Our laboratory customers keep reagents, samples and optics dry on the bench and are tired of changing drying agent.
We want to offer them an electronic auto-desiccator cabinet with shelves.

1. Volume is 2,000 cabinets a year.
2. Closed, it takes no more bench space than 370 mm wide by 460 mm deep, and is at most 700 mm high. This covers everything but the mains plug. One person lifts it: 11 kg at most, empty.
3. The chamber holds at least 40 litres.
4. It has three shelves that come out without tools. Each carries 8 kg, gives 200 x 300 mm of clear surface and has 80 mm of free height.
5. A loaded shelf drawn too far is caught before it drops. The cabinet then stays on its feet, with its door open.
6. It holds 40 % relative humidity or less in continuous running, in rooms of 15 to 30 °C and up to 60 % humidity. There is no drying agent to replace or regenerate.
7. It stores at least 50 ml of the water it removes. The user empties this without tools and without opening the chamber.
8. The contents can be seen from the front and both sides. Humidity and temperature are read with the door shut. The user can see that it has power and when it is drying.
9. Pushing the door shut takes at most 40 N. Working any door fastening takes at most 20 N.
10. It runs on 100 to 240 V AC, draws 30 W at most and takes a standard IEC 60320 C13 cord. Mains parts stay apart from water, and a blocked air path must not overheat it.
11. It is wiped with water and neutral detergent.
12. We are a laboratory-equipment maker with our own sheet-metal shop and assembly benches. Our press brake runs one bend radius. Any mould we buy may have one sliding core at most.

The designer's answer:

## How cold "40 %" is

Air at 40 % humidity has its dew point at about 1.5 °C in a 15 °C room, 8 °C at 22 °C and 15 °C at 30 °C. A surface some 15 K below room temperature therefore dries the chamber. I aim for about 0 °C in a 22 °C room: 611 Pa / 2,645 Pa = 23 %, which leaves room for leaks.

| Drying method | Verdict |
|---|---|
| Silica gel with a heater | Needs a shutter that swaps the bed between chamber and room, and heat well above what the plastic around it likes |
| Small compressor | Its mass and noise are out of proportion to under 1 g of water in 48 litres of air |
| Thermoelectric module on a finned sink | Chosen: no moving parts but two fans |

## Where the dryer goes

The duct, hot sink and fan together are about 100 mm deep. Behind the chamber they would add to a 300 mm shelf, about 50 mm of door and handle in front of it and 15 mm behind: some 465 mm, over the limit before the fan has any room to draw air. Under the chamber they fit a 132 mm base, and water falls the right way. The cabinet is then 635 mm high.

A cold fan draws chamber air down through 28 holes of 4 mm, past the cold sink, and up through 28 more. The sump lies under the whole sink and falls at least 33° to a felt-filled drain. The felt passes water but little air, and drips about 3 mm above the tray's rim, so it cannot lift water back.

A bent steel partition keeps the mains supply and intake air behind it, and water, exhaust and the 12 V control board in front. A 60 mm fan blows through it onto the hot sink. A 70 °C cut-out in the module's circuit covers a blocked air path.

## A clear chamber under 11 kg

The four panes total 0.55 m².

| Pane | Mass | Verdict |
|---|---|---|
| 4 mm glass | 5.5 kg | Cabinet would reach about 13 kg |
| 2.5 mm polycarbonate | 1.7 kg | Chosen; scratches more easily and bars solvents |

Two moulded ABS frames, a floor and a top hold the side and rear panes. The side panes stand between ribs and lips, with a 1 mm gap outside them for flexible sealant. The gap also takes up moulding scatter. Inside it measures 287 x 344 x 488 mm, or 48 litres.

## Shelves that catch when they tip

Each shelf is 251 mm wide, to pass the frame's 256 mm opening. It slides on two extruded rails that clip over sockets in the frames. There are four levels at 100 mm pitch, and three carry shelves.

At 80 N a shelf sags about 3 mm. Its rails carry 40 N each over 320 mm: 5 x 40 x 320³ / (384 x 2,300 x 7,200) = 1.0 mm. A closed box along the rail gives at least half of that stiffness and resists twist.

A lip over each shelf edge holds a drawn shelf down. If the rear starts to rise, barbs enter holes in the lips and stop the shelf about 130 or 190 mm out. Lifting the front frees it.

## Shutting a door against its own seal

The seal is soft sponge, 10 mm wide and 1,478 mm round: 10 kPa x 10 x 1,478 mm = 148 N. About the hinges this is 24 N m, or 76 N at the latch side.

| Fastening | Verdict |
|---|---|
| Push-to-shut catch | The hand must supply 80 N at the handle; 40 N is allowed |
| One draw latch at mid-height | Leaves 250 mm of flexible door beyond it, above and below |
| Two draw latches, 305 mm apart | Chosen: under 100 mm beyond each |

Each lever carries a claw that hooks a keeper on the door. At rest the line of pull lies 2.5 mm past the lever's pivot, so the foam holds the latch shut. The latch opened last, or shut first, carries the whole pull. With 0.8 mm added for friction:

- opening: 76 x (2.5 + 0.8) / 27 = 9 N
- closing, at its worst: 59 x (5.1 + 0.8) / 27 = 13 N

The ABS door bows under the seal. The frame's two lips therefore stand 4.5 mm into the free foam at the sides and 5.3 mm in the middle of top and bottom. I estimate 26 to 31 % of squeeze after bowing. A firmer sponge would only bend the door more.

The hygrometer in the door has its own cell, so no wire crosses the hinges.

## Pieces and how they are made

| Pieces | Material | Process and what it asks |
|---|---|---|
| Frames, floor, top, door frame | ABS | Injection moulded; about 3 mm walls and draft. Side holes are drilled afterwards, which saves slides |
| Duct | ABS V0 | Injection moulded, one slide for the module's wall |
| Tray | PP | Injection moulded |
| Shelves | PC | Injection moulded; holes along the pull |
| Rails | PC | Extruded, sawn, drilled; one section |
| Panes | PC | Routed from sheet; round inside corners |
| Sealant | Cast polyurethane | Gunned in; solvent-free, for the PC |
| Shell, deck | Steel DC01, 1 mm | Punched, bent at 1 mm inside radius, powder coated |
| Partition | Galvanised DX51D, 1 mm | Punched, bent at the same radius |
| Hinge leaves, latch pieces, keepers | Stainless 304 | Stamped |
| Hinge pins, claw rivets | Stainless 304 | Cold headed |
| Handle | Stainless 304 | Bent rod, tapped M4 |
| Sinks | Aluminium 6063-T6 | Extruded, sawn, drilled and tapped, anodised |
| Gaskets, insulation | Foam | Die cut |
| Wick; fan plate | Felt; ABS V0 | Die cut |
| Control board | FR4 | Machine placed |

Bought: 25 W enclosed supply, fused C14 inlet, 19 W module, two fans, humidity sensor, thermistor, cut-out, hygrometer, two lamps, feet, grommets, disc springs and fasteners.

## Building it from the open side

1. Fit the shell with feet, lamps and inlet. Load the partition with fan, supply and board, and screw it in.
2. Clamp module and sinks through the duct wall. Add wick, fan plate and gasket.
3. Pin and rivet the latches at the bench.
4. Jig floor, side panes, top and frames. Cement the plate ends, gun in the sealant and bond the rear pane.
5. Screw deck, hinge leaves, latches and dryer to the chamber while its underside is open.
6. Plug in the dryer and the deck's earth lead, lower the chamber on the shell, screw it down and slide in the tray.
7. Clip in rails, add shelves, and hang the finished door with its pins.

## Check against the brief

1. Volume: the moulds and dies suit 2,000 a year; not costed.
2. Size: met. 333 mm of 370 over hinges and latches, 411 mm of 460 from handle to inlet screws, 635 mm of 700 high. Mass: met, 9.5 kg of 11.
3. Chamber: met, 48 litres for 40.
4. Shelves: met. 232 x 340 mm clear between the lips, and 88 mm free height under a sagging shelf. Designed for 100 N each, 8 kg being 78 N: 100 x 236 / (8 x 440) = 7 MPa in the shelf, and PC yields near 60.
5. Caught shelf: met for an even load, which tips at about 167 mm out and is caught at 190. Missed for a load centred more than about 20 mm behind the shelf's middle, which tips only past the last holes. The shelf can then fall, so before release it needs a stop that also holds it while level, 130 mm out or less, and still frees without tools; its shape and strength have to be worked out. How hard a pull the barbs stop is to be tested. Staying on its feet: met at rest for a shelf caught at the first holes. With 78 N at the front edge, 130 mm ahead of the front feet, and the open door, about 11 N m tips the cabinet; its own weight holds it with about 14. Missed if a shelf loaded at its front edge slips past to the second holes: 190 mm ahead, it brings about 16 N m. The stop prevents that, but leaves only 14 - 11 = 3 N m in hand, which a 6 N pull on the top shelf, 510 mm up, uses up: the front feet must stand farther forward before release. How far has to be worked out with the pull that draws 8 kg at the front edge, which is harder than for an even load because the lips press the shelf's rear down; if the 49 mm of depth to spare is not enough, the stop must also come sooner. The model still lacks this stop, and its front feet have not yet been moved forward.
6. Humidity: to be tested. I estimate the cold sink near 0 °C in a 22 °C room. It can frost, so when its thermistor has read below 0 °C for an hour, the control stops the module and the cold fan until the sink has warmed to 5 °C. In a 15 °C room, though, water at 5 °C allows 872 / 1,705 Pa = 51 %, so there the thaw must end near 1 °C.
7. Water: met, about 59 ml for 50, below the tray's spill edge. The tray slides out through the left wall. Overfilled, it spills onto the bench, so the humidity test must also yield an emptying interval for the manual.
8. View and readouts: met. Clear front, sides and rear, hygrometer in the door, green and red lamps.
9. Latch: met by working, 13 N of 20, with sponge of 10 kPa. Pushing the door: to be tested, estimated at 29 N of 40. The sponge's grade allows about 14 kPa, which would bring 18 N and 41 N, so it must be ordered to 10 kPa, not by grade alone.
10. Power: 19 + 1.2 + 0.5 + 0.2 = 20.9 W; at 85 % supply efficiency, 25 W of 30. The 25 W supply has about 4 W left for the board's own losses; with all of it used the draw is 25 / 0.85 = 29 W, so losses and efficiency have to be measured. 100 to 240 V: met by the supply's rating. C13 cord: met. Separation, earth bond and cut-out: to be tested.
11. Cleaning: met for water and neutral detergent only, which ABS, PC, paint and stainless steel all stand. Solvent vapour from stored reagents can attack the PC and ABS: you still have to tell me which reagents are kept, and solvents must be barred or the plastics changed.
12. Tooling: met. One bend radius in shell, deck and partition, and no mould with more than one slide.

Weak spots still open: the door springs about 6 mm forward when the second latch opens, must be held in while the claws are hooked, and does not close by itself; whether that suits your customers is yours to answer. The seal depends on how far a flexible door bows, so its squeeze needs measuring on first mouldings, and the lips' height correcting to suit.

design.py (build123d, millimetres) builds the pieces and their assembly, and ends with product, the parts list, where each made piece names the folder of its shop programs. Its other words: bodies: what moves as one, the first standing still; joins: how the copies of a body hold; joints: a tree, each at 0 in the pose drawn; after: joints that move first; holds_by: the pair that keeps a setting, or hand, or load; stops: copies that meet at the end of a range; followers: pushed along until they touch; order: each copy with the way it comes from, and how far; show: about six seconds of the product at work; set: formed after fitting; comes_out: pulls right out; along: threaded on before the wire is fixed; bends: pressed aside as the other moves; in_place: wound, tied or threaded where it sits; carries: the load of its use; yearly: how many are made in a year; spec: the ratings, loads, sizes and flows of such a product; turn: leaves its place by turning; harnesses: wires and cables with their ends, holds and runs, cut to length. Part 1 of 3:

FILE: design.py
from math import cos, dist, radians, sin, tan

from build123d import *


WIDTH, DEPTH, HEIGHT = 300, 380, 635
FOOT_H, DECK_Z = 8, 132
WALL, DRAFT = 3, 0.5                    # mouldings
SLOPE = tan(radians(DRAFT))
M3_CLEAR, M4_CLEAR, PILOT = 3.4, 4.5, 2.3
M3_CLINCH, M4_CLINCH, M4_NUT_H, WASHER_T, TERMINAL_T = 4.2, 5.4, 3.2, 0.5, 0.8

# Front and rear frame
FRAME_Y, FRONT_D, REAR_D, FRAME_BORDER, CORNER_R, WINDOW_R = 25, 45, 25, 22, 4, 5
FRAME_H, FRAME_Z = HEIGHT - DECK_Z, (HEIGHT + DECK_Z) / 2
MID_Y = 200                             # middle of the chamber
SPAN = 2 * (MID_Y - FRAME_Y) - FRONT_D - REAR_D     # between the frames
SPAN_Y = (FRONT_D - REAR_D) / 2
INSIDE_D = 2 * (MID_Y - FRAME_Y - WALL)
RIB_INSET, RIB_H = 15.5, 5              # locates the rear pane
SEAL_INSETS, SEAL_LIP, SEAL_H = (15, 19.5), 2.5, 6.5     # two lips bite into the gasket
SEAL_CROWN = 0.8                        # the top and bottom lips rise to their middle, as the shut door bows
SOCKET, SOCKET_X, SOCKET_L, SOCKET_WALL = 11, 134, 12, 2
LEVELS = (205, 305, 405, 505)

# Floor, top and panes
BOND = 1                                # the sealant's thickness, which also takes up the mouldings' scatter
PANE_T, PANE_LAP, PANE_X = 2.5, 10, WIDTH / 2 - WALL - BOND
PLATE_W, FLOOR_SET, TOP_SET = 2 * PANE_X, WALL + BOND, WALL + 1.5 * BOND      # between the frames' skirts; below the frames' outside
FLOOR_Z, TOP_Z = DECK_Z + FLOOR_SET, HEIGHT - TOP_SET
RIM, RIM_H, LIP_T, LIP_L, TOP_LIP_H = (274, 310), 7.6, 2.5, SPAN - BOND, 4
LIP_X = PANE_X + BOND
LIPS = [(s * (LIP_X + LIP_T / 2), SPAN_Y) for s in (-1, 1)]
PANE_STOP, PANE_STOP_H, PANE_STOP_PITCH = (4.5, 2), 4, 90       # ribs that back the side panes
LUG_D, LUG_H, LUG_PITCH = 7, 5.5, 50
SIDE_LUGS = [(s * RIM[0] / 2, i * LUG_PITCH) for s in (-1, 1) for i in (-1.5, -0.5, 0.5, 1.5)]
END_LUGS = [(i * LUG_PITCH, s * RIM[1] / 2) for s in (-1, 1) for i in range(-2, 3)]
FLOOR_SCREWS = [(x, MID_Y + y) for x, y in SIDE_LUGS if abs(y) > LUG_PITCH]
AIR_X, AIR_Y, AIR_PITCH, AIR_D, AIR_COUNT = 66, 101, 8.5, 4, (7, 4)
SIDE_PANE = (SPAN + 2 * PANE_LAP, TOP_Z - FLOOR_Z - 2 * WALL)
REAR_PANE = (WIDTH - 2 * (RIB_INSET + BOND), FRAME_H - 2 * (RIB_INSET + BOND))

# Shelves, between the ledge and the lip of rails that straddle the sockets
SHELF, SHELF_T, SHELF_HOLE, SHELF_PITCH, SHELF_COUNT = (251, 340), 4, 8, (46, 50), (5, 6)
SHELF_RIB_X, SHELF_RIB_H, CROSS_RIB = 55, 3.5, (233, 2.4)       # the cross ribs end between the ledges
RAIL_T, RAIL_GAP, RAIL_H, RAIL_L = 2, SOCKET + 0.6, 16, INSIDE_D - 1
LEDGE_W, LEDGE_Z = 8, 3
RAIL_BEAD, BEAD_RAMP = 1, (-4.4, -6.1)          # one bead, under the ledge, clips below the socket
SPINE_H, SPINE_T = 8, 1.5                       # a closed box on the rail, against sag and twist
RAIL_BORE, RAIL_BORE_Y = (RAIL_GAP + 2 * (RAIL_T - SPINE_T), SPINE_H - SPINE_T), SOCKET / 2 + RAIL_T + (SPINE_H - SPINE_T) / 2
BACK_STOP, BACK_STOP_AT = (8, 3), (119.5, -168)     # lugs under the front corners land on the ledges' ends
SHELF_Y = MID_Y - RAIL_L / 2 - BACK_STOP_AT[1] - BACK_STOP[1] / 2
# A shelf that starts to tip raises its barbs into holes of the lips and stops; lifting its front frees it
BARB, BARB_AT, CATCH_D, CATCH_PITCH = (2.5, 4, 1.5), (121.5, 162), 6, 60
CATCHES = [(SOCKET_X - BARB_AT[0], s * CATCH_PITCH / 2) for s in (-1, 1)]
HOLD_W, HOLD_Z = 10, LEDGE_Z + SHELF_T + BARB[2] + 0.5      # the lip that holds a drawn shelf down

# Door
DOOR_D, DOOR_GAP = 22, 4
DOOR = (WIDTH - 2 * (FRAME_Y + FRONT_D - DOOR_D) * SLOPE, FRAME_H - DOOR_GAP)     # its sides run on in the frame's draft
DOOR_Z = HEIGHT - DOOR[1] / 2
DOOR_WINDOW, REVEAL = (246, 445), 10.5
DOOR_PANE, PANE_SEAT = (278, 487), (263, 472)       # a key passes it to the handle's screws
PANE_PLAY, SIDE_RIBS, END_RIBS = 0.4, (-210, -100, 100, 210), (-90, 90)     # ribs that centre the pane
GASKET_W, GASKET_T, GASKET_R = 10, 10, 11           # closed-cell EPDM sponge ASTM D1056 2A0, 10 kPa at 25 %
# Foam is drawn at its free size, into what squeezes it
GASKET = tuple(size - sum(SEAL_INSETS) + SEAL_LIP + GASKET_W for size in (WIDTH, FRAME_H))
HANDLE_X, HANDLE_PITCH, HANDLE_D, HANDLE_OUT, HANDLE_R, HANDLE_TAP = 141, 96, 8, 22, 9, 9
METER_X, METER_Z, METER, METER_BODY, METER_LCD, BEZEL_T = 79, 574.5, (60, 35), (56, 31), (49, 22), 2.5
METER_HOLE, PANE_R = (METER_BODY[0] + 0.4, METER_BODY[1] + 0.4), 2

# Hinges and latches: X runs back along the cabinet's side, Y stands off it
FITTING_Z = (FRAME_Z - 152.5, FRAME_Z + 152.5)
HINGE_AT, HINGE_L, KNUCKLE_L, KNUCKLE_PLAY = (23.5, 11), 38, 18, WASHER_T      # the door's knuckle rides on a nylon washer
LEAF_T, LEAF_FOOT, CURL_R, CURL = 1.5, 12.4, 1.6, 270
LEAF_RUNS = (LEAF_FOOT, (90, LEAF_T), HINGE_AT[1] - 2 * LEAF_T, (-CURL, CURL_R), LEAF_T)
LEAF_X = -(CURL_R + 2 * LEAF_T + LEAF_FOOT)
LEAF_NOTCH = CURL_R + LEAF_T + 0.4
LEAF_HOLES = [(-11, -12), (-11, 12)]
PIN_D, PIN_L, PIN_HEAD, PIN_DOME, PIN_KNURL, PIN_CHAMFER = 3, HINGE_L + 1, (5.6, 2), 1.6, (3.3, 6), 0.4
LATCH_T, LATCH_PIN, LEVER_PIN_L, LATCH_PLAY, CLAW_PLAY = 1.2, 2.5, 28, 0.2, 0.5
PIVOT, CRANK = (42, 8), (9, -2.6)       # the claw's pull passes 2.5 inside the pivot, past dead centre
RIVET_AT = (PIVOT[0] + CRANK[0], PIVOT[1] + CRANK[1])
CLAW_W = 31
RIVET_D, RIVET_L, RIVET_HEAD = 3, CLAW_W - LATCH_T, (5, 1.3)
TENON_D, SET_HEAD = 2.2, (3.6, 0.8)     # the claw's lower flank is riveted against the rivet's shoulder
LEVER_W = CLAW_W - 2 * (LATCH_T + CLAW_PLAY)
BRACKET_W = LEVER_W - 2 * (LATCH_T + LATCH_PLAY)
REST, HEEL = CRANK[1] - RIVET_D / 2, -2.5       # where the rivet lands when shut, and the lever when open
BRACKET_SIDE = [(15, -PIVOT[1], 0), (15, REST, 0.6), (3.7, REST, 0.6), (3.7, 3.7, 3.5), (-3.7, 3.7, 3.5), (-3.4, HEEL, 0.5), (-8, HEEL, 1), (-8, -PIVOT[1], 0)]
BRACKET_HOLES = [(9, -6), (9, 6)]       # for clinch studs
LEVER_WEB, TAIL_W, TAIL_R = 5.7, 21.5, 3
LEVER_SIDE = [(-1.5, LEVER_WEB, 0), (-1.5, 3, 0), (-3.6, 1.5, 1.5), (-3.6, -4, 3), (13, -7, 3), (13, LEVER_WEB, 0)]
TAIL_RUNS = (15.5, (25, LATCH_T), 14)
CLAW_WEB, CLAW_TILT, CLAW_REACH, CLAW_END = 12, 12, 43.5, -9.1
CLAW_TOE, TOE_ROOT, FLANK_TOP = (-46, 4.3), -39.5, 9        # the flanks' toes land on the door's side and set the nose level with the keeper
CLAW_SIDE = [(CLAW_END, CLAW_WEB, 0), (CLAW_END, FLANK_TOP, 0), (4.4, 4.8, 2.5), (4.4, -4.7, 3.8),
             (*CLAW_TOE, 1.5), (CLAW_TOE[0], FLANK_TOP, 1), (TOE_ROOT, FLANK_TOP, 0.6), (TOE_ROOT, CLAW_WEB, 0)]
NOSE_W, NOSE_RUNS = CLAW_W - 4 * LATCH_T - 1, (CLAW_REACH + CLAW_END, (115, LATCH_T), 2)
NOSE_AT = Vector(RIVET_AT) + Vector(-CLAW_REACH, CLAW_WEB - 2 * LATCH_T).rotate(Axis.Z, CLAW_TILT)
KEEPER_W, KEEPER_END, KEEPER_RISE, KEEPER_HOLES = 25, 21.5, 45, [(-4.5, -7), (-4.5, 7)]
KEEPER_TIP = NOSE_AT - Vector(LATCH_T, 0) + Vector(0, LATCH_T / 2).rotate(Axis.Z, -KEEPER_RISE)      # its front edge bears in the claw's nose, on the line of pull
KEEPER_LIP = (KEEPER_TIP.Y - LATCH_T * (2 - 1.5 * cos(radians(KEEPER_RISE)))) / sin(radians(KEEPER_RISE))
KEEPER_FOOT = KEEPER_END - KEEPER_TIP.X - KEEPER_LIP * cos(radians(KEEPER_RISE)) - 1.5 * LATCH_T * sin(radians(KEEPER_RISE))
KEEPER_RUNS = (KEEPER_FOOT, (-KEEPER_RISE, LATCH_T), KEEPER_LIP)
LEVER_OPEN, CLAW_RESTS, CLAW_OPEN, DOOR_OPEN = 100, -84, -94, 232
DOOR_TIGHT, DOOR_AJAR = -0.1, 0.7       # the door at dead centre, and where it is held for the claws to pass the keepers

# Base
SHEET_T = 1
BEND = 2 * SHEET_T                      # outside radius
PAN_Z = FOOT_H + SHEET_T
END_W, END_FLANGE, TAB_L, TAB_Z, SIDE_Y = 293.6, 14, 10, (14, 126), 3.2       # flanges and corner tabs
FEET = [(x, y) for y in (25, DEPTH - 25) for x in (-130, 130)]
LAMP_X, LAMP_Z, LAMP_HOLE, LAMP_L = -111, (81, 61), 8.2, 14
LEDGE_SCREWS = [(x, 8) for x in (-116, -40, 20, 116)]
SIDE_SCREW_Y, SIDE_SCREW_Z = (MID_Y - 118, MID_Y + 118), 116
VENT, VENT_PITCH, VENT_COUNT, VENT_Z = (42, 3), (48, 7), (2, 11), 71
INTAKE_X, REAR_SCREW_X = 85, 85         # vents and screws of the rear wall
DECK_FLANGE, DECK_NOTCH, DECK_PLAY = 22, (146, TAB_L + 1), 0.3
DECK_X, DECK_END = WIDTH / 2 - SHEET_T - DECK_PLAY, DEPTH - SHEET_T - DECK_PLAY     # outside of its flanges
INLET_X, INLET_Z, INLET_HOLE, INLET_PITCH = 0, 50, (27.5, 31.5), 36           # IEC 60320 C14 with fuse
STUD_AT, DECK_STUD, TAB_REACH = (-30, 320), (-60, 300), 15                    # earth studs
EARTH_Z = WASHER_T + M4_NUT_H                                                 # of a terminal on its stud
BRIDGE, BRIDGES = (18, 4, 3), [(-60, 50), (20, 70)]                           # tie bridges

# Dryer, hung under the floor
DUCT_Y, DUCT, DUCT_H, DUCT_T, DUCT_FLANGE, GUTTER = 112, (196, 52), 82, 2.5, 18, 2      # spills run down 2 degrees to the sump
DUCT_DRAFT = 1
DUCT_SLOPE = tan(radians(DUCT_DRAFT))
SEAL_T, SEAL_W, SEAL_R = 6, 6, 5
DUCT_Z = FLOOR_Z - 0.68 * SEAL_T
BOSS_D, BOSS_H, CUP_D = 6.4, 7, 7.2     # the floor's bosses land in the flange's cups and set the gasket's squeeze
CUP_Z = FLOOR_Z - BOSS_H - DUCT_Z
CUP_X, CUP_Y = (-107, 14, 107), (-37.5, 37.5)           # a driver reaches them past the hot sink
CUPS = [(x, y) for x in CUP_X for y in CUP_Y]
FLOOR_RIBS, FLOOR_GATE = [DUCT_Y - MID_Y + y for y in CUP_Y] + [0, 50, 100], (15, DUCT_Y - MID_Y + 15)
DECK_WINDOW = (DUCT[0] + 2 * DUCT_FLANGE + 4, DUCT[1] + 2 * DUCT_FLANGE + 4)
STACK_X, STACK_Z = -50, 82
MODULE, MODULE_T, LEAD_X, LEAD_Y, LEAD_Z = 40, 4.7, 17, 36.5, 10
CLAMP_X, CLAMP_HOLE, PROBE_AT, PROBE_L, CUTOUT_X, CUTOUT_L = 25, 5, (26, 20), 11, -35, 15
BARRIER_T, SEAT_T, DISCS_H = 1.5, 0.8, 2.65     # under each clamp screw: glass-epoxy washer, steel washer, disc springs at 500 N
HOT_L, HOT_BASE, HOT_FIN, HOT_PITCH, HOT_COUNT = 100, 6, (1.2, 20), 5, 14
COLD_W, COLD_SPAN, COLD_BASE, COLD_FIN, COLD_PITCH, COLD_COUNT = 62, (-26, 34), 5, (2, 14), 8, 6
FOAM, FOAM_Y, FOAM_T, FOAM_R = (72, 72), 9, 3.2, 0.5
HOT_FAN, COLD_FAN = (60, 15, 50), (40, 10, 32)      # frame, thickness, hole square
FAN_Z, PLATE_T, GROMMET_X, GROMMET_Z, GROMMET = 84, 2, 45, 98, (5, 9)       # a grommet's bore and hole
SENSOR, SENSOR_AT, SENSOR_TAB = (20, 15, 7.7), (-9, 34), (8, 1.5)
DIVIDER_H, WEEP, LEAD_NOTCH, NOTCH_X = DUCT_H - DUCT_T + STACK_X * tan(radians(GUTTER)) - 0.1, (6, 3), (4, 4), -15
NOTCH = ((-1, 0), (-1, 1), (1, 1), (1, 0))
DIVIDER_X = [DUCT[1] / 2 - 0.3 - h * DUCT_SLOPE for h in (0, DIVIDER_H)]
DIVIDER = [(x, DUCT_Z - FAN_Z - h, 0) for x, h in (
    (DIVIDER_X[0], 0), *[(NOTCH_X - s * LEAD_NOTCH[0] / 2, down * LEAD_NOTCH[1]) for s, down in NOTCH], (-DIVIDER_X[0], 0),
    (-DIVIDER_X[1], DIVIDER_H), *[(s * WEEP[0] / 2, DIVIDER_H - up * WEEP[1]) for s, up in NOTCH], (DIVIDER_X[1], DIVIDER_H))]
# The sump lies under the whole cold sink and falls 33 degrees or more to the drain
SUMP, SUMP_Y, SUMP_Z, DRAIN_Y, DRAIN_Z, SPOUT_L = (66, 22.5), 124.75, 54, 132, 36, 7
# The felt touches the cold sink, fills the drain and drips from above the tray's rim, so that it lifts no water back
WICK_T, WICK_W, WICK_L, WICK_Z = 5, 12, 31.5, 25
WICK = [(WICK_W / 2, WICK_L, 1), (-WICK_W / 2, WICK_L, 1), (-WICK_W / 2, 4, 1), (0, 0, 1), (WICK_W / 2, 4, 1)]
# The tray slides out through the left wall; its lower outer end shows the level and overflows outside
TRAY, TRAY_H, TRAY_T, TRAY_OUT, WEIR = (137, 60), 13, 2, 12, (9, 3)
TRAY_X = TRAY[0] / 2 - WIDTH / 2 - TRAY_OUT
TRAY_PORT, PORT_REACH, DRIP_HOLE = (TRAY[1] + 2, PAN_Z + TRAY_H + 1), 6, 16       # width and top; how far it runs into the pan
GUIDE_X, GUIDE_L, GUIDE_GAP, GUIDE_H = -100, 70, TRAY[1] + 1, 5
TRAY_STOP = (TRAY_X + TRAY[0] / 2 + BRIDGE[1] / 2 - 0.1, DRAIN_Y)

# The partition parts mains and intake air (behind) from water and exhaust (in front), and carries hot fan, supply and board
NOSE_Y, PANEL_Y, WING = 168, 250, 60    # front faces, and the slant of the left wing
PART_Z, PART_NOTCH, PART_SETBACK, PART_HOLE_Y = (PAN_Z + BEND, DECK_Z - DECK_FLANGE - 1, DECK_Z - SHEET_T - 0.5), 4, 14.5, 7.5
PART_X, NOSE_X = WIDTH / 2 - SHEET_T - 0.7, (STACK_X - HOT_L / 2, STACK_X + HOT_L / 2)
PART_LINE = [(x, y + SHEET_T / 2) for x, y in ((-PART_X, NOSE_Y + (PART_X + NOSE_X[0]) * tan(radians(WING))), (NOSE_X[0], NOSE_Y),
                                              (NOSE_X[1], NOSE_Y), (NOSE_X[1], PANEL_Y), (PART_X, PANEL_Y))]
PART_TURNS, PANEL_L = (0, WING, 90, -90, 0), [dist(a, b) for a, b in zip(PART_LINE, PART_LINE[1:])]
SUPPLY_AT, SUPPLY, SUPPLY_PITCH = (100, 80), (78, 51, 28), 55       # x and z, as are the next
BOARD_AT, BOARD, BOARD_T, BOARD_PITCH, STANDOFF_H = (75, 68), (80, 50), 1.6, (70, 40), 8
BUSH_AT, BUSH = (22, 108), (10, 14)
BOARD_HOLES = [(x * BOARD_PITCH[0] / 2, y * BOARD_PITCH[1] / 2) for x in (-1, 1) for y in (-1, 1)]
STANDOFFS = [(BOARD_AT[0] + x, BOARD_AT[1] + z) for x, z in BOARD_HOLES]
SUPPLY_SCREWS = [(SUPPLY_AT[0] + s * SUPPLY_PITCH / 2, SUPPLY_AT[1]) for s in (-1, 1)]


def grown(size, by):
    return size[0] + 2 * by, size[1] + 2 * by


def square(pitch):
    return [(x * pitch / 2, y * pitch / 2) for x in (-1, 1) for y in (-1, 1)]


class Drafted(BasePartObject):
    """A block that has its size at z0 and narrows toward z1, where ease rounds its edges."""

    def __init__(self, size, z0, z1, radius=0, angle=DRAFT, mode=Mode.ADD, ease=0):
        with BuildPart() as block:
            with BuildSketch(Plane.XY.offset(z0)):
                RectangleRounded(*size, radius) if radius else Rectangle(*size)
            extrude(amount=z1 - z0)
            draft(block.faces().sort_by(Axis.Z)[1:-1], Plane((0, 0, z0), z_dir=(0, 0, z1 - z0)), angle)
            if ease:
                fillet(block.faces().sort_by(Axis.Z)[-1 if z1 > z0 else 0].edges(), ease)
        super().__init__(block.part, mode=mode)


class Rim(BasePartObject):
    """A closed wall round an opening, thinning from its root at z0."""

    def __init__(self, opening, thickness, z0, z1, radius, angle=1):
        with BuildPart() as rim:
            Drafted(grown(opening, thickness), z0, z1, radius + thickness, angle)
            Drafted(opening, z0, z1, radius, -angle, Mode.SUBTRACT)
        super().__init__(rim.part)


class Round(BasePartObject):
    """A cylinder from z0 to z1, or a cone that narrows toward z1."""

    def __init__(self, d, z0, z1, angle=0, mode=Mode.ADD):
        plane, height = Plane((0, 0, z0), z_dir=(0, 0, z1 - z0)), abs(z1 - z0)
        tip = d / 2 - height * tan(radians(angle))
        super().__init__(Solid.make_cone(d / 2, tip, height, plane) if angle else Solid.make_cylinder(d / 2, height, plane), mode=mode)


class Slab(BasePartObject):
    """A plain block from z0 to z1."""

    def __init__(self, size, z0, z1, radius=0, mode=Mode.ADD):
        with BuildPart() as slab:
            with BuildSketch(Plane.XY.offset(z0)):
                RectangleRounded(*size, radius) if radius else Rectangle(*size)
            extrude(amount=z1 - z0)
        super().__init__(slab.part, mode=mode)


class Outline(BaseSketchObject):
    """A polygon of corners (x, y, radius)."""

    def __init__(self, corners):
        with BuildSketch() as outline:
            Polygon(*[c[:2] for c in corners], align=None)
            for x, y, radius in corners:
                if radius:
                    fillet(outline.vertices().sort_by_distance((x, y, 0))[0], radius)
        super().__init__(outline.sketch)


class Strip(BaseSketchObject):
    """Bent sheet seen on edge: straight lengths and (angle, inside radius) in turn, along its middle."""

    def __init__(self, start, heading, runs, t):
        with BuildSketch() as strip:
            with BuildLine():
                for run in runs:
                    if isinstance(run, tuple):
                        start = JernArc(start, Vector(1, 0).rotate(Axis.Z, heading), run[1] + t / 2, run[0]) @ 1
                        heading += run[0]
                    else:
                        start = PolarLine(start, run, heading) @ 1
            trace(line_width=t)
        super().__init__(strip.sketch)


class Channel(BaseSketchObject):
    """A U of sheet by its outside sizes, the web on y = 0, the legs toward +y."""

    def __init__(self, width, legs, t, rotation=0):
        runs = (legs - 2 * t, (90, t), width - 4 * t, (90, t), legs - 2 * t)
        with BuildSketch() as channel:
            Strip(((t - width) / 2, legs), -90, runs, t)
        super().__init__(channel.sketch, rotation)


def side(sign, z=0):
    """The drafted side of door and frame: X back from the front face, Y outward."""
    origin = (sign * (WIDTH / 2 - (FRAME_Y + FRONT_D) * SLOPE), 0, z)
    return Plane(origin, x_dir=(sign * SLOPE, 1, 0), z_dir=(0, 0, -sign)).location


def seats(sign, x, holes, height):
    """Where the fittings' screws bear, pointing outward."""
    return [side(sign, z) * Pos(x + dx, height, dz) * Rot(X=-90) for z in FITTING_Z for dx, dz in holes]


def facing(sign, y, at):
    """A place (x, z) on an upright sheet, pointing back (1) or forward (-1)."""
    return Pos(at[0], y, at[1]) * Rot(X=-90 * sign)


def fitting_seats(door, leaf=0, latch=0):
    if door:
        return seats(-1, HINGE_AT[0], LEAF_HOLES, leaf) + seats(1, KEEPER_END, KEEPER_HOLES, latch)
    return seats(-1, HINGE_AT[0], [(-x, z) for x, z in LEAF_HOLES], leaf) + seats(1, PIVOT[0], BRACKET_HOLES, latch)


DOOR_AT = Pos(0, DOOR_D, DOOR_Z) * Rot(X=90)
FRONT_AT = Pos(0, FRAME_Y + FRONT_D, FRAME_Z) * Rot(X=90)
REAR_AT = Pos(0, FRAME_Y + FRONT_D + SPAN, FRAME_Z) * Rot(Z=180) * Rot(X=90)
DUCT_AT = Pos(0, DUCT_Y, DUCT_Z)
DUCT_BACK = DUCT_Y + DUCT[1] / 2 + DUCT_T
STACK = Plane((STACK_X, DUCT_BACK - (DUCT_Z - STACK_Z) * DUCT_SLOPE, STACK_Z), x_dir=(-1, 0, 0), z_dir=(0, 1, -DUCT_SLOPE)).location
DIVIDER_AT = Plane((-PLATE_T / 2, DUCT_Y, FAN_Z), x_dir=(0, 1, 0), z_dir=(1, 0, 0)).location
GROMMET_AT = STACK * Pos(STACK_X - GROMMET_X, GROMMET_Z - STACK_Z)
BUSH_PLACE, BOARD_PLACE = facing(-1, PANEL_Y, BUSH_AT), facing(-1, PANEL_Y + SHEET_T - STANDOFF_H, BOARD_AT)
SUPPLY_PLACE, HOT_FAN_PLACE = facing(1, PANEL_Y + SHEET_T, SUPPLY_AT), facing(1, NOSE_Y + SHEET_T, (STACK_X, STACK_Z))
COLD_AT = STACK * Pos(Z=-MODULE_T) * Rot(Y=180)
SENSOR_PLACE = DIVIDER_AT * Pos(*SENSOR_AT, PLATE_T)
INLET_AT = Pos(INLET_X, DEPTH, INLET_Z) * Rot(Z=180) * Rot(X=90)
LAMPS = [Pos(LAMP_X, 0, z) * Rot(X=90) for z in LAMP_Z]
METER_AT = Pos(METER_X, REVEAL, METER_Z) * Rot(X=90)
UNDER = Rot(X=180)


# ---------------------------------------------------------------- chamber

def end_frame(depth, ribs, rib_h):
    size, inside = (WIDTH, FRAME_H), depth - WALL
    with BuildPart() as frame:
        Drafted(size, 0, depth, CORNER_R, ease=1.5)
        Drafted(grown(size, -WALL), 0, inside, CORNER_R - WALL, mode=Mode.SUBTRACT)
        Slab(grown(size, -FRAME_BORDER), inside, depth, WINDOW_R, Mode.SUBTRACT)
        for inset in ribs:
            Rim(grown(size, -inset), SEAL_LIP, depth, depth + rib_h, WINDOW_R + max(ribs) - inset, 3)
        with Locations([(s * SOCKET_X, z - FRAME_Z) for s in (-1, 1) for z in LEVELS]):
            Drafted((SOCKET, SOCKET), inside, inside - SOCKET_L, 1.5)
            Drafted(grown((SOCKET, SOCKET), -SOCKET_WALL), inside - SOCKET_L, inside, 1, 1, Mode.SUBTRACT)
    return frame.part


def make_rear_frame():
    return end_frame(REAR_D, [RIB_INSET], RIB_H)


def front_moulding():
    half, tip = GASKET[0] / 2, FRONT_D + SEAL_H
    with BuildPart() as frame:
        add(end_frame(FRONT_D, SEAL_INSETS, SEAL_H + 2 * SEAL_CROWN))
        with BuildSketch(Plane.XZ):
            with BuildLine():
                ThreePointArc((-half, tip), (0, tip + SEAL_CROWN), (half, tip))
                Polyline((half, tip), (half, tip + SEAL_H), (-half, tip + SEAL_H), (-half, tip))
            make_face()
        extrude(amount=FRAME_H / 2, both=True, mode=Mode.SUBTRACT)
    return frame.part


def make_front_frame():
    with BuildPart() as frame:
        add(front_moulding())
        with Locations([FRONT_AT.inverse() * seat for seat in fitting_seats(False)]):
            Round(M3_CLEAR, 1, -WALL - 1, mode=Mode.SUBTRACT)
    return frame.part


def end_plate(lip_h):
    """What floor and top share: the plate, its rim, and the ribs and lips that the side panes stand between."""
    with BuildPart() as plate:
        Slab((PLATE_W, INSIDE_D), 0, WALL)
        Rim(RIM, WALL, WALL, WALL + RIM_H, 6)
        with Locations((0, SPAN_Y)):
            Slab((2 * (LIP_X + LIP_T), LIP_L), 0, WALL)
            with GridLocations(2 * (PANE_X - PANE_T) - PANE_STOP[0], PANE_STOP_PITCH, 2, 4):
                Drafted(PANE_STOP, WALL, WALL + PANE_STOP_H)
        with Locations(LIPS):
            Drafted((LIP_T, LIP_L), WALL, WALL + lip_h)
    return plate.part


def make_top():
    return end_plate(TOP_LIP_H)


def make_floor():
    with BuildPart() as floor:
        add(end_plate(RIM_H))
        with Locations(LIPS):
            Drafted((LIP_T, LIP_L), 0, -FLOOR_SET)
        with Locations([(0, y) for y in FLOOR_RIBS]):
            Drafted((2 * LIP_X + LIP_T, 2), 0, -FLOOR_SET, angle=1)
        with Locations([(x, DUCT_Y - MID_Y + y) for x, y in CUPS]):     # blind bosses for the duct
            Round(BOSS_D, 0, -BOSS_H, 1)
            Round(PILOT + 0.1, -BOSS_H, 1, DRAFT, Mode.SUBTRACT)
        with Locations(FLOOR_GATE):                 # the sprue's stump hangs in the duct
            Round(4.5, 0, -BOSS_H, 1)
        with Locations(SIDE_LUGS + END_LUGS):
            Round(LUG_D, WALL, WALL + LUG_H, 5)
        with Locations(SIDE_LUGS):
            Round(LUG_D, 0, -FLOOR_SET, 1)
        with Locations(SIDE_LUGS + END_LUGS):       # cored from below, four for screws
            Round(PILOT + 0.1, -FLOOR_SET, LUG_H + 1, DRAFT, Mode.SUBTRACT)
        with Locations([(s * AIR_X, AIR_Y - MID_Y) for s in (-1, 1)]), GridLocations(AIR_PITCH, AIR_PITCH, *AIR_COUNT):
            Round(AIR_D, 0, WALL, mode=Mode.SUBTRACT)
    return floor.part


def make_sealant():
    """Flexible adhesive, gunned into the standing chamber: a closed ring in each frame's mouth, and a bead along each lip between them"""
    with BuildPart() as beads:
        with Locations(FRONT_AT, REAR_AT):
            Drafted(grown((WIDTH, FRAME_H), -WALL), 0, PANE_LAP, CORNER_R - WALL)
        with Locations((0, MID_Y + SPAN_Y)):
            for z, up, lip_h in ((FLOOR_Z, 1, RIM_H), (TOP_Z, -1, TOP_LIP_H)):
                Slab((2 * LIP_X, SPAN), z, z + up * (WALL + lip_h))
                Slab((WIDTH, LIP_L), z, z + up * WALL, mode=Mode.SUBTRACT)
            Slab((PLATE_W, DEPTH), FLOOR_Z, TOP_Z, mode=Mode.SUBTRACT)
    return beads.part


def make_side_pane():
    with BuildPart() as pane:
        Slab(SIDE_PANE, 0, PANE_T, PANE_R)
    return pane.part


def make_rear_pane():
    with BuildPart() as pane:
        Slab(REAR_PANE, 0, PANE_T, WINDOW_R)
    return pane.part


def rail_section():
    """About the socket's middle; the ledge points to +x."""
    inner, outer, top = RAIL_GAP / 2, RAIL_GAP / 2 + RAIL_T, SOCKET / 2 + RAIL_T
    low, tip = top - RAIL_H, outer + LEDGE_W
    inner_leg = [(inner, SOCKET / 2), (inner, BEAD_RAMP[0]), (inner - RAIL_BEAD, BEAD_RAMP[1]), (inner, low), (outer, low)]
    ledge = [(outer, LEDGE_Z - RAIL_T), (tip, LEDGE_Z - RAIL_T), (tip, LEDGE_Z), (outer, LEDGE_Z)]
    lip = [(outer, HOLD_Z), (outer + HOLD_W, HOLD_Z), (outer + HOLD_W, HOLD_Z + RAIL_T), (outer, HOLD_Z + RAIL_T)]
    return [(-outer, low), (-inner, low), (-inner, SOCKET / 2)] + inner_leg + ledge + lip + [(outer, top + SPINE_H), (-outer, top + SPINE_H)]


def make_shelf_rail():
    with BuildPart() as rail:
        with BuildSketch():
            Polygon(*rail_section(), align=None)
            with Locations((0, RAIL_BORE_Y)):
                Rectangle(*RAIL_BORE, mode=Mode.SUBTRACT)
        extrude(amount=RAIL_L / 2, both=True)
        with Locations([Pos(x, HOLD_Z, z) * Rot(X=-90) for x, z in CATCHES]):
            Round(CATCH_D, 0, RAIL_T, mode=Mode.SUBTRACT)
    return rail.part


def make_shelf():
    with BuildPart() as shelf:
        Drafted(SHELF, SHELF_T, 0, 3, 1)
        with GridLocations(2 * SHELF_RIB_X, 0, 2, 1):
            Drafted((2, SHELF[1] - 2), 0, -SHELF_RIB_H, angle=2)
        with GridLocations(0, SHELF_PITCH[1], 1, SHELF_COUNT[1] + 1):
            Drafted(CROSS_RIB, 0, -SHELF_RIB_H, angle=2)
        with GridLocations(*SHELF_PITCH, *SHELF_COUNT):
            Round(SHELF_HOLE, 0, SHELF_T, 1, Mode.SUBTRACT)
        for s in (-1, 1):
            with Locations((s * BACK_STOP_AT[0], BACK_STOP_AT[1])):
                Drafted(BACK_STOP, 0, -SHELF_RIB_H)
            with BuildSketch(Plane.YZ.offset(s * BARB_AT[0])), Locations((BARB_AT[1], SHELF_T)):
                Polygon((0, 0), (BARB[1], 0), (0.6, BARB[2]), (0, BARB[2]), align=None)
            extrude(amount=BARB[0] / 2, both=True)
    return shelf.part


# ---------------------------------------------------------------- door

def door_moulding():
    inside, seat = DOOR_D - WALL, DOOR_D - REVEAL
    with BuildPart() as door:
        Drafted(DOOR, 0, DOOR_D, CORNER_R, ease=2)
        Drafted(grown(DOOR, -WALL), 0, inside, CORNER_R - WALL, mode=Mode.SUBTRACT, ease=0.8)
        Rim(PANE_SEAT, 2, inside, seat, WINDOW_R)       # backs the pane under the gasket
        Drafted(grown(DOOR_WINDOW, WALL - 0.5), inside, seat, WINDOW_R + WALL, 1)
        Drafted(DOOR_WINDOW, DOOR_D, seat, WINDOW_R, 1, Mode.SUBTRACT)
        with Locations([(s * (DOOR_PANE[0] / 2 + PANE_PLAY + 4), y) for s in (-1, 1) for y in SIDE_RIBS]):
            Drafted((8, 1.6), inside, seat - PANE_T)
        with Locations([(x, s * (DOOR_PANE[1] / 2 + PANE_PLAY + 2)) for s in (-1, 1) for x in END_RIBS]):
            Drafted((1.6, 4), inside, seat - PANE_T)
        with Locations((HANDLE_X, 0)), GridLocations(0, HANDLE_PITCH, 1, 2):
            Round(M4_CLEAR, inside, DOOR_D, mode=Mode.SUBTRACT)
    return door.part


def make_door_frame():
    with BuildPart() as door:
        add(door_moulding())
        with Locations([DOOR_AT.inverse() * seat for seat in fitting_seats(True)]):
            Round(M3_CLEAR, 1, -WALL - 1, mode=Mode.SUBTRACT)
    return door.part


def make_door_pane():
    with BuildPart() as pane:
        Slab(DOOR_PANE, 0, PANE_T, WINDOW_R)
        with Locations((METER_X, METER_Z - DOOR_Z)):
            Slab(METER_HOLE, 0, PANE_T, PANE_R, Mode.SUBTRACT)
    return pane.part


def make_door_gasket():
    with BuildPart() as gasket:
        Slab(GASKET, 0, GASKET_T, GASKET_R)
        Slab(grown(GASKET, -GASKET_W), 0, GASKET_T, GASKET_R - GASKET_W, Mode.SUBTRACT)
    return gasket.part


def make_handle():
    half = HANDLE_PITCH / 2
    with BuildPart() as handle:
        with BuildLine(Plane.YZ):
            FilletPolyline((-half, 0), (-half, HANDLE_OUT), (half, HANDLE_OUT), (half, 0), radius=HANDLE_R)
        with BuildSketch(Plane((0, -half, 0))):
            Circle(HANDLE_D / 2)
        sweep()
        with GridLocations(0, HANDLE_PITCH, 1, 2):      # M4 at 96 centres
            Round(4, 0, HANDLE_TAP, mode=Mode.SUBTRACT)
    return handle.part


def leaf(notches):
    """A cranked hinge leaf about its pin; notches: (middle, length) of what is cut from the curl."""
    with BuildPart() as part:
        with BuildSketch():
            Strip((LEAF_X, LEAF_T / 2 - HINGE_AT[1]), 0, LEAF_RUNS, LEAF_T)
        extrude(amount=HINGE_L / 2, both=True)
        for middle, length in notches:
            Slab((2 * LEAF_NOTCH, 2 * LEAF_NOTCH), middle - length / 2, middle + length / 2, mode=Mode.SUBTRACT)
        with Locations([Pos(x, -HINGE_AT[1], z) * Rot(X=-90) for x, z in LEAF_HOLES]):
            Round(M3_CLEAR, 0, LEAF_T, mode=Mode.SUBTRACT)
    return part.part


def make_door_leaf():
    return leaf([(s * HINGE_L / 2, HINGE_L - KNUCKLE_L) for s in (-1, 1)])


def make_frame_leaf():
    return leaf([(0, KNUCKLE_L + 2 * KNUCKLE_PLAY)])


def make_hinge_pin():
    with BuildPart() as pin:
        Round(PIN_HEAD[0], 0, PIN_HEAD[1])
        fillet(pin.edges().sort_by(Axis.Z)[-1], PIN_DOME)
        Round(PIN_KNURL[0], 0, -PIN_KNURL[1])
        Round(PIN_D, 0, -PIN_L)
        chamfer(pin.edges().sort_by(Axis.Z)[0], PIN_CHAMFER)
    return pin.part


def latch_channel(width, web, flank, pins):
    """A U with its web's outside at Y = web, its flanks cut to an outline and pierced by (x, y, d)."""
    with BuildPart() as channel:
        with BuildSketch(Plane.ZY):
            with Locations((0, web)):
                Channel(width, 18, LATCH_T, 180 if web > 0 else 0)
        extrude(amount=2 * CLAW_REACH, both=True)
        with BuildSketch():
            Outline(flank)
            for x, y, d in pins:
                with Locations((x, y)):
                    Circle(d / 2, mode=Mode.SUBTRACT)
        extrude(amount=width, both=True, mode=Mode.INTERSECT)
    return channel.part


BRACKET_PINS, CLAW_PINS = [(0, 0, LATCH_PIN + 0.1)], [(0, 0, TENON_D + 0.1)]
LEVER_PINS = [(0, 0, LATCH_PIN), (*CRANK, RIVET_D + 0.1)]


def make_latch_bracket():
    with BuildPart() as bracket:
        add(latch_channel(BRACKET_W, -PIVOT[1], BRACKET_SIDE, BRACKET_PINS))
        with Locations([Pos(x, -PIVOT[1], z) * Rot(X=-90) for x, z in BRACKET_HOLES]):
            Round(3, 0, LATCH_T, mode=Mode.SUBTRACT)
    return bracket.part


def make_latch_lever():
    with BuildPart() as lever:
        with BuildSketch():
            Strip((LEVER_SIDE[0][0], LEVER_WEB - LATCH_T / 2), 0, TAIL_RUNS, LATCH_T)
        extrude(amount=TAIL_W / 2, both=True)
        fillet(lever.edges().filter_by(lambda e: abs(e.length - LATCH_T) < 1e-3).group_by(Axis.X)[-1], TAIL_R)
        add(latch_channel(LEVER_W, LEVER_WEB, LEVER_SIDE, LEVER_PINS))
    return lever.part


def make_latch_claw():
    with BuildPart() as claw:
        with BuildSketch():
            Strip((CLAW_END, CLAW_WEB - LATCH_T / 2), 180, NOSE_RUNS, LATCH_T)
        extrude(amount=NOSE_W / 2, both=True)
        add(latch_channel(CLAW_W, CLAW_WEB, CLAW_SIDE, CLAW_PINS))
        Round(RIVET_D + 0.1, 0, -CLAW_W, mode=Mode.SUBTRACT)
    return claw.part


def make_claw_rivet(tenon=0):
    """As set, or the blank with a tenon of that length."""
    with BuildPart() as rivet:
        Round(RIVET_HEAD[0], 0, RIVET_HEAD[1])
        fillet(rivet.edges().sort_by(Axis.Z)[-1], RIVET_HEAD[1] - 0.2)
        Round(RIVET_D, 0, -RIVET_L)
        Round(TENON_D, -RIVET_L, -RIVET_L - (tenon or LATCH_T))
        if not tenon:
            Round(SET_HEAD[0], -CLAW_W, -CLAW_W - SET_HEAD[1])
            fillet(rivet.edges().sort_by(Axis.Z)[0], SET_HEAD[1] - 0.2)
    return rivet.part


def make_keeper():
    with BuildPart() as keeper:
        with BuildSketch():
            Strip((0, LATCH_T / 2), 180, KEEPER_RUNS, LATCH_T)
        extrude(amount=KEEPER_W / 2, both=True)
        with Locations([Pos(x, 0, z) * Rot(X=-90) for x, z in KEEPER_HOLES]):
            Round(M3_CLEAR, 0, LATCH_T, mode=Mode.SUBTRACT)
    return keeper.part


# ---------------------------------------------------------------- base

PANELS = [Plane((Vector(a) + Vector(b)) / 2, x_dir=Vector(b) - Vector(a), z_dir=(0, 0, 1)).location for a, b in zip(PART_LINE, PART_LINE[1:])]
PART_SCREWS = [tuple((panel * Pos(0, PART_HOLE_Y)).position)[:2] for panel in PANELS]
FAN_STUDS = [(STACK_X + x, STACK_Z + z) for x, z in square(HOT_FAN[2])]
NOSE_HOLES = [(STACK_X, STACK_Z, HOT_FAN[0] - 3)] + [(*at, 3) for at in FAN_STUDS]
PANEL_HOLES = [(*BUSH_AT, BUSH[1])] + [(*at, M3_CLEAR) for at in SUPPLY_SCREWS] + [(*at, M3_CLINCH) for at in STANDOFFS]
PAN_HOLES = [(*at, M3_CLEAR) for at in PART_SCREWS] + [(*at, M4_CLINCH) for at in FEET] + [(*STUD_AT, 4), (STACK_X, DRAIN_Y, DRIP_HOLE)]
DECK_HOLES = [(*at, M3_CLEAR) for at in LEDGE_SCREWS + FLOOR_SCREWS] + [(*DECK_STUD, 4)]
SIDE_NUTS = [Pos(s * (DECK_X - SHEET_T), y, SIDE_SCREW_Z) * Rot(Y=-90 * s) for s in (-1, 1) for y in SIDE_SCREW_Y]
REAR_SCREWS = [(s * REAR_SCREW_X, SIDE_SCREW_Z) for s in (-1, 1)]
REAR_NUTS = [facing(-1, DECK_END - SHEET_T, at) for at in REAR_SCREWS]
LEDGE_NUTS = [Pos(*at, DECK_Z - 2 * SHEET_T) * UNDER for at in LEDGE_SCREWS]
INLET_SCREWS = [INLET_AT * Pos(s * INLET_PITCH / 2, 0) for s in (-1, 1)]


def bridge():
    length, width, rise = BRIDGE
    ramp = [(-length / 2, 0), (rise - length / 2, rise), (length / 2 - rise, rise), (length / 2, 0)]
    with BuildPart() as strap:
        with BuildSketch(Plane.XZ):
            Polygon(*ramp, *[(u, v + SHEET_T) for u, v in ramp[::-1]], align=None)
        extrude(amount=width / 2, both=True)
    return strap.part


def make_base_shell():
    height, turn, strap = DECK_Z - FOOT_H, (90, SHEET_T), bridge()
    ends = (END_FLANGE - BEND, turn, height - SHEET_T - 2 * BEND, turn, DEPTH - 2 * BEND, turn, height - BEND)
    with BuildPart() as shell:
        with BuildSketch(Plane.XZ.offset(-SIDE_Y)), Locations((0, FOOT_H)):
            Channel(WIDTH, height, SHEET_T)
        extrude(amount=2 * SIDE_Y - DEPTH)
        with BuildSketch(Plane.YZ):
            Strip((END_FLANGE, DECK_Z - 1.5 * SHEET_T), 180, ends, SHEET_T)
        extrude(amount=END_W / 2, both=True)
        with BuildSketch(Plane.XY.offset(TAB_Z[0])), Locations(Pos(0, 0), Pos(0, DEPTH) * Rot(Z=180)):
            Channel(END_W + 2 * BEND, TAB_L, SHEET_T)
        extrude(amount=TAB_Z[1] - TAB_Z[0])
        with BuildSketch(Plane.YZ):
            with Locations((MID_Y, VENT_Z)), GridLocations(*VENT_PITCH, *VENT_COUNT):
                SlotOverall(*VENT)
            with Locations([(y, SIDE_SCREW_Z) for y in SIDE_SCREW_Y]):
                Circle(M3_CLEAR / 2)
        extrude(amount=WIDTH, both=True, mode=Mode.SUBTRACT)
        with BuildSketch(Plane.XZ.offset(SHEET_T - DEPTH)):
            with Locations((-INTAKE_X, VENT_Z), (INTAKE_X, VENT_Z)), GridLocations(*VENT_PITCH, *VENT_COUNT):
                SlotOverall(*VENT)
            with Locations((INLET_X, INLET_Z)):
                Rectangle(*INLET_HOLE)
            with Locations(REAR_SCREWS):
                Circle(M3_CLEAR / 2)
        extrude(amount=-SHEET_T, mode=Mode.SUBTRACT)
        with Locations(LAMPS):
            Round(LAMP_HOLE, 0, -SHEET_T, mode=Mode.SUBTRACT)
        with Locations((-WIDTH / 2, DRAIN_Y)):
            Slab((2 * PORT_REACH, TRAY_PORT[0]), 0, TRAY_PORT[1], mode=Mode.SUBTRACT)
        with Locations((GUIDE_X, DRAIN_Y)):         # the openings of the tray's guides drain the pan
            with GridLocations(0, GUIDE_GAP + SHEET_T, 1, 2):
                Slab((GUIDE_L, SHEET_T), PAN_Z, PAN_Z + GUIDE_H)
            with GridLocations(0, GUIDE_GAP + 2 * SHEET_T + GUIDE_H, 1, 2):
                Slab((GUIDE_L, GUIDE_H), FOOT_H, PAN_Z, mode=Mode.SUBTRACT)
        for x, y, d in PAN_HOLES:
            with Locations((x, y)):
                Round(d, FOOT_H, PAN_Z, mode=Mode.SUBTRACT)
        with Locations(*[Pos(*at, FOOT_H) for at in BRIDGES], Pos(*TRAY_STOP, FOOT_H) * Rot(Z=90)):
            Slab(BRIDGE[:2], 0, SHEET_T, mode=Mode.SUBTRACT)
            add(strap)
        with Locations(LEDGE_NUTS):
            Round(M3_CLINCH, 0, -SHEET_T, mode=Mode.SUBTRACT)
        with Locations(INLET_SCREWS):
            Round(M3_CLEAR, 0, -SHEET_T, mode=Mode.SUBTRACT)
    return shell.part


def make_deck():
    with BuildPart() as deck:
        with BuildSketch(Plane.XZ.offset(-DECK_NOTCH[1])):
            Channel(2 * DECK_X, DECK_FLANGE, SHEET_T, 180)
        extrude(amount=2 * DECK_NOTCH[1] - DEPTH)
        with BuildSketch(Plane.YZ):
            Strip((BEND, -SHEET_T / 2), 0, (DECK_END - 2 * BEND, (-90, SHEET_T), DECK_FLANGE - BEND), SHEET_T)
        extrude(amount=DECK_NOTCH[0], both=True)
        with Locations((0, DUCT_Y)):
            Slab(DECK_WINDOW, 0, -SHEET_T, mode=Mode.SUBTRACT)
        for x, y, d in DECK_HOLES:
            with Locations((x, y)):
                Round(d, 0, -SHEET_T, mode=Mode.SUBTRACT)
        with Locations([Pos(Z=-DECK_Z) * at for at in SIDE_NUTS + REAR_NUTS]):
            Round(M3_CLINCH, 0, -SHEET_T, mode=Mode.SUBTRACT)
    return deck.part


def partition_runs(notch=0):
    """Its four panels and three bends in plan, from the left; notch shortens both ends."""
    lost = [1.5 * SHEET_T * tan(radians(abs(turn) / 2)) if turn else notch for turn in PART_TURNS]
    return [run for i, length in enumerate(PANEL_L) for run in (length - lost[i] - lost[i + 1], (PART_TURNS[i + 1], SHEET_T))][:-1]


def make_partition():
    with BuildPart() as partition:
        for z0, z1, notch in zip(PART_Z, PART_Z[1:], (0, PART_NOTCH)):      # the notches pass the deck's flanges
            with BuildSketch(Plane.XY.offset(z0)):
                Strip(Vector(PART_LINE[0]) + Vector(notch, 0).rotate(Axis.Z, -WING), -WING, partition_runs(notch), SHEET_T)
            extrude(amount=z1 - z0, dir=(0, 0, 1))
        for panel, length in zip(PANELS, PANEL_L):
            with BuildSketch(Plane(panel * Plane.YZ.location)):
                Strip((0, PART_Z[0]), -90, ((90, SHEET_T), END_FLANGE - BEND), SHEET_T)
            extrude(amount=length / 2 - PART_SETBACK, both=True)
        with Locations(PART_SCREWS):
            Round(M3_CLINCH, PAN_Z, PAN_Z + SHEET_T, mode=Mode.SUBTRACT)
        for y, holes in ((NOSE_Y, NOSE_HOLES), (PANEL_Y, PANEL_HOLES)):
            for x, z, d in holes:
                with Locations(facing(1, y, (x, z))):
                    Round(d, 0, SHEET_T, mode=Mode.SUBTRACT)
    return partition.part


def make_control_board():
    with BuildPart() as board:
        Slab(BOARD, 0, BOARD_T)
        with Locations(BOARD_HOLES):
            Round(3.2, 0, BOARD_T, mode=Mode.SUBTRACT)
    return board.part

# ---------------------------------------------------------------- dryer

def duct_body(inset):
    """The duct's outside, or its room with inset = DUCT_T; the bottom falls to the drain from both ends."""
    low, run = inset - DUCT_H, 2 * DUCT[0]
    rise = run * tan(radians(GUTTER))
    with BuildPart() as body:
        Drafted(grown(DUCT, DUCT_T - inset), 0, -DUCT_H, 7 - inset, DUCT_DRAFT)
        with BuildSketch(Plane.XZ):
            Polygon((STACK_X, low), (STACK_X + run, low + rise), (STACK_X + run, 0), (STACK_X - run, 0), (STACK_X - run, low + rise), align=None)
        extrude(amount=DUCT[1], both=True, mode=Mode.INTERSECT)
    return body.part


def sump(wall):
    """The funnel and spout under the cold sink: their room, or their outside with wall = DUCT_T."""
    drain, throat = grown((WICK_W, WICK_T), wall - 0.3), DRAIN_Z - DUCT_Z - wall / 2
    with BuildPart() as funnel:
        with BuildSketch(Plane.XY.offset(SUMP_Z - DUCT_Z - 0.8 * wall)), Locations((STACK_X, SUMP_Y - DUCT_Y)):
            Rectangle(*grown(SUMP, 0.8 * wall))
        with BuildSketch(Plane.XY.offset(throat)), Locations((STACK_X, DRAIN_Y - DUCT_Y)):
            Rectangle(*drain)
        loft()
        with Locations((STACK_X, DRAIN_Y - DUCT_Y)):
            Drafted(drain, throat, DRAIN_Z - SPOUT_L - DUCT_Z)
    return funnel.part


def duct_room():
    with BuildPart() as room:
        add([duct_body(DUCT_T), sump(0)])
        with GridLocations(PLATE_T + 3, DUCT[1], 2, 2):     # guides of the fan plate
            Drafted((2.8, 9), -DUCT_H, 0, mode=Mode.SUBTRACT)
    return room.part


def make_duct():
    with BuildPart() as duct:
        add([duct_body(0), sump(DUCT_T)])
        Slab(grown(DUCT, DUCT_FLANGE), 0, -DUCT_T, 6)
        with Locations(CUPS):
            Round(CUP_D + 2 * DUCT_T, 0, CUP_Z - DUCT_T, 1)
            Round(CUP_D, 0, CUP_Z, 1, Mode.SUBTRACT)
            Round(M3_CLEAR, CUP_Z, CUP_Z - DUCT_T, mode=Mode.SUBTRACT)
        add(duct_room(), mode=Mode.SUBTRACT)
        with BuildSketch(Plane((STACK_X, DUCT_BACK - DUCT_Y + 1, STACK_Z - DUCT_Z), x_dir=(-1, 0, 0), z_dir=(0, 1, 0))):
            Rectangle(MODULE + 1, MODULE + 1)
            with GridLocations(2 * LEAD_X, 0, 2, 1):        # the module's leads are potted in these slots with silicone
                Rectangle(3, LEAD_Y + 2, align=(Align.CENTER, Align.MIN))
            with GridLocations(2 * CLAMP_X, 0, 2, 1):
                Circle(M4_CLEAR / 2)
            with Locations((STACK_X - GROMMET_X, GROMMET_Z - STACK_Z)):
                Circle(GROMMET[1] / 2)
        extrude(amount=-3 * DUCT_T, mode=Mode.SUBTRACT)
    return duct.part


SEAL = grown(DUCT, SEAL_W + 1)
SEAL_WINDOW = ((DUCT[0] + 2 - SEAL_W) / 2, DUCT[1] + 2)
SEAL_WINDOWS = [(s * (SEAL_WINDOW[0] + SEAL_W) / 2, 0) for s in (-1, 1)]


def make_duct_gasket():
    with BuildPart() as gasket:
        Slab(SEAL, 0, SEAL_T, SEAL_R)
        with Locations(SEAL_WINDOWS):
            Slab(SEAL_WINDOW, 0, SEAL_T, SEAL_R, Mode.SUBTRACT)
    return gasket.part


FOAM_WINDOW = (MODULE + 0.1, MODULE + 0.1)
FOAM_HOLES = [(s * CLAMP_X, 0, 4) for s in (-1, 1)]
DIVIDER_HOLES = [(0, 0, COLD_FAN[0] - 4)] + [(*at, M3_CLEAR) for at in (*square(COLD_FAN[2]), SENSOR_AT)]


def make_insulation():
    with BuildPart() as foam:
        with Locations((0, FOAM_Y)):
            Slab(FOAM, 0, FOAM_T, FOAM_R)
        Slab(FOAM_WINDOW, 0, FOAM_T, FOAM_R, Mode.SUBTRACT)
        for x, y, d in FOAM_HOLES:
            with Locations((x, y)):
                Round(d, 0, FOAM_T, mode=Mode.SUBTRACT)
    return foam.part


def make_fan_plate():
    with BuildPart() as plate:
        with BuildSketch():
            Outline(DIVIDER)
            for x, y, d in DIVIDER_HOLES:
                with Locations((x, y)):
                    Circle(d / 2, mode=Mode.SUBTRACT)
        extrude(amount=PLATE_T)
    return plate.part


def comb(width, base, fin, places):
    """The section of a finned sink, its flat face on v = 0."""
    points = [(width / 2, base), (width / 2, 0), (-width / 2, 0), (-width / 2, base)]
    for u in places:
        points += [(u - fin[0] / 2, base), (u - fin[0] / 2, base + fin[1]), (u + fin[0] / 2, base + fin[1]), (u + fin[0] / 2, base)]
    points = [(round(u, 6), v) for u, v in points]
    return [p for p in points if points.count(p) == 1]


HOT_FINS = [(i - (HOT_COUNT - 1) / 2) * HOT_PITCH for i in range(HOT_COUNT)]
HOT_SECTION = comb(2 * HOT_FINS[-1] + HOT_FIN[0], HOT_BASE, HOT_FIN, [u for u in HOT_FINS if abs(u) > HOT_PITCH])
COLD_SECTION = comb(COLD_W, COLD_BASE, COLD_FIN, [(i - (COLD_COUNT - 1) / 2) * COLD_PITCH for i in range(COLD_COUNT)])
CLAMPS = [(-CLAMP_X, 0), (CLAMP_X, 0)]


def make_hot_sink():
    with BuildPart() as sink:
        with BuildSketch(Plane.YZ):
            Polygon(*HOT_SECTION, align=None)
        extrude(amount=HOT_L / 2, both=True)
        with Locations((CUTOUT_X, 0)):
            Round(3, 0, HOT_BASE, mode=Mode.SUBTRACT)
        with Locations(CLAMPS):
            Round(CLAMP_HOLE, 0, HOT_BASE, mode=Mode.SUBTRACT)
    return sink.part


def make_cold_sink():
    with BuildPart() as sink:
        with BuildSketch(Plane.XZ.offset(-COLD_SPAN[1])):
            Polygon(*COLD_SECTION, align=None)
        extrude(amount=COLD_SPAN[1] - COLD_SPAN[0])
        with Locations(CLAMPS):
            Round(4, 0, COLD_BASE, mode=Mode.SUBTRACT)
        with Locations(PROBE_AT):
            Round(3, 0, COLD_BASE, mode=Mode.SUBTRACT)
    return sink.part


def make_tray():
    with BuildPart() as tray:
        Drafted(TRAY, TRAY_H, 0, 6, 1, ease=1)
        Drafted(grown(TRAY, -TRAY_T), TRAY_H, TRAY_T, 6 - TRAY_T, 1, Mode.SUBTRACT, ease=1)
        with Locations((-TRAY[0] / 2, 0)):
            Drafted((2 * WEIR[0], 2 * TRAY[1]), TRAY_H, TRAY_H - WEIR[1], angle=10, mode=Mode.SUBTRACT)
    return tray.part


def make_wick():
    with BuildPart() as wick:
        with BuildSketch():
            Outline(WICK)
        extrude(amount=WICK_T)
    return wick.part
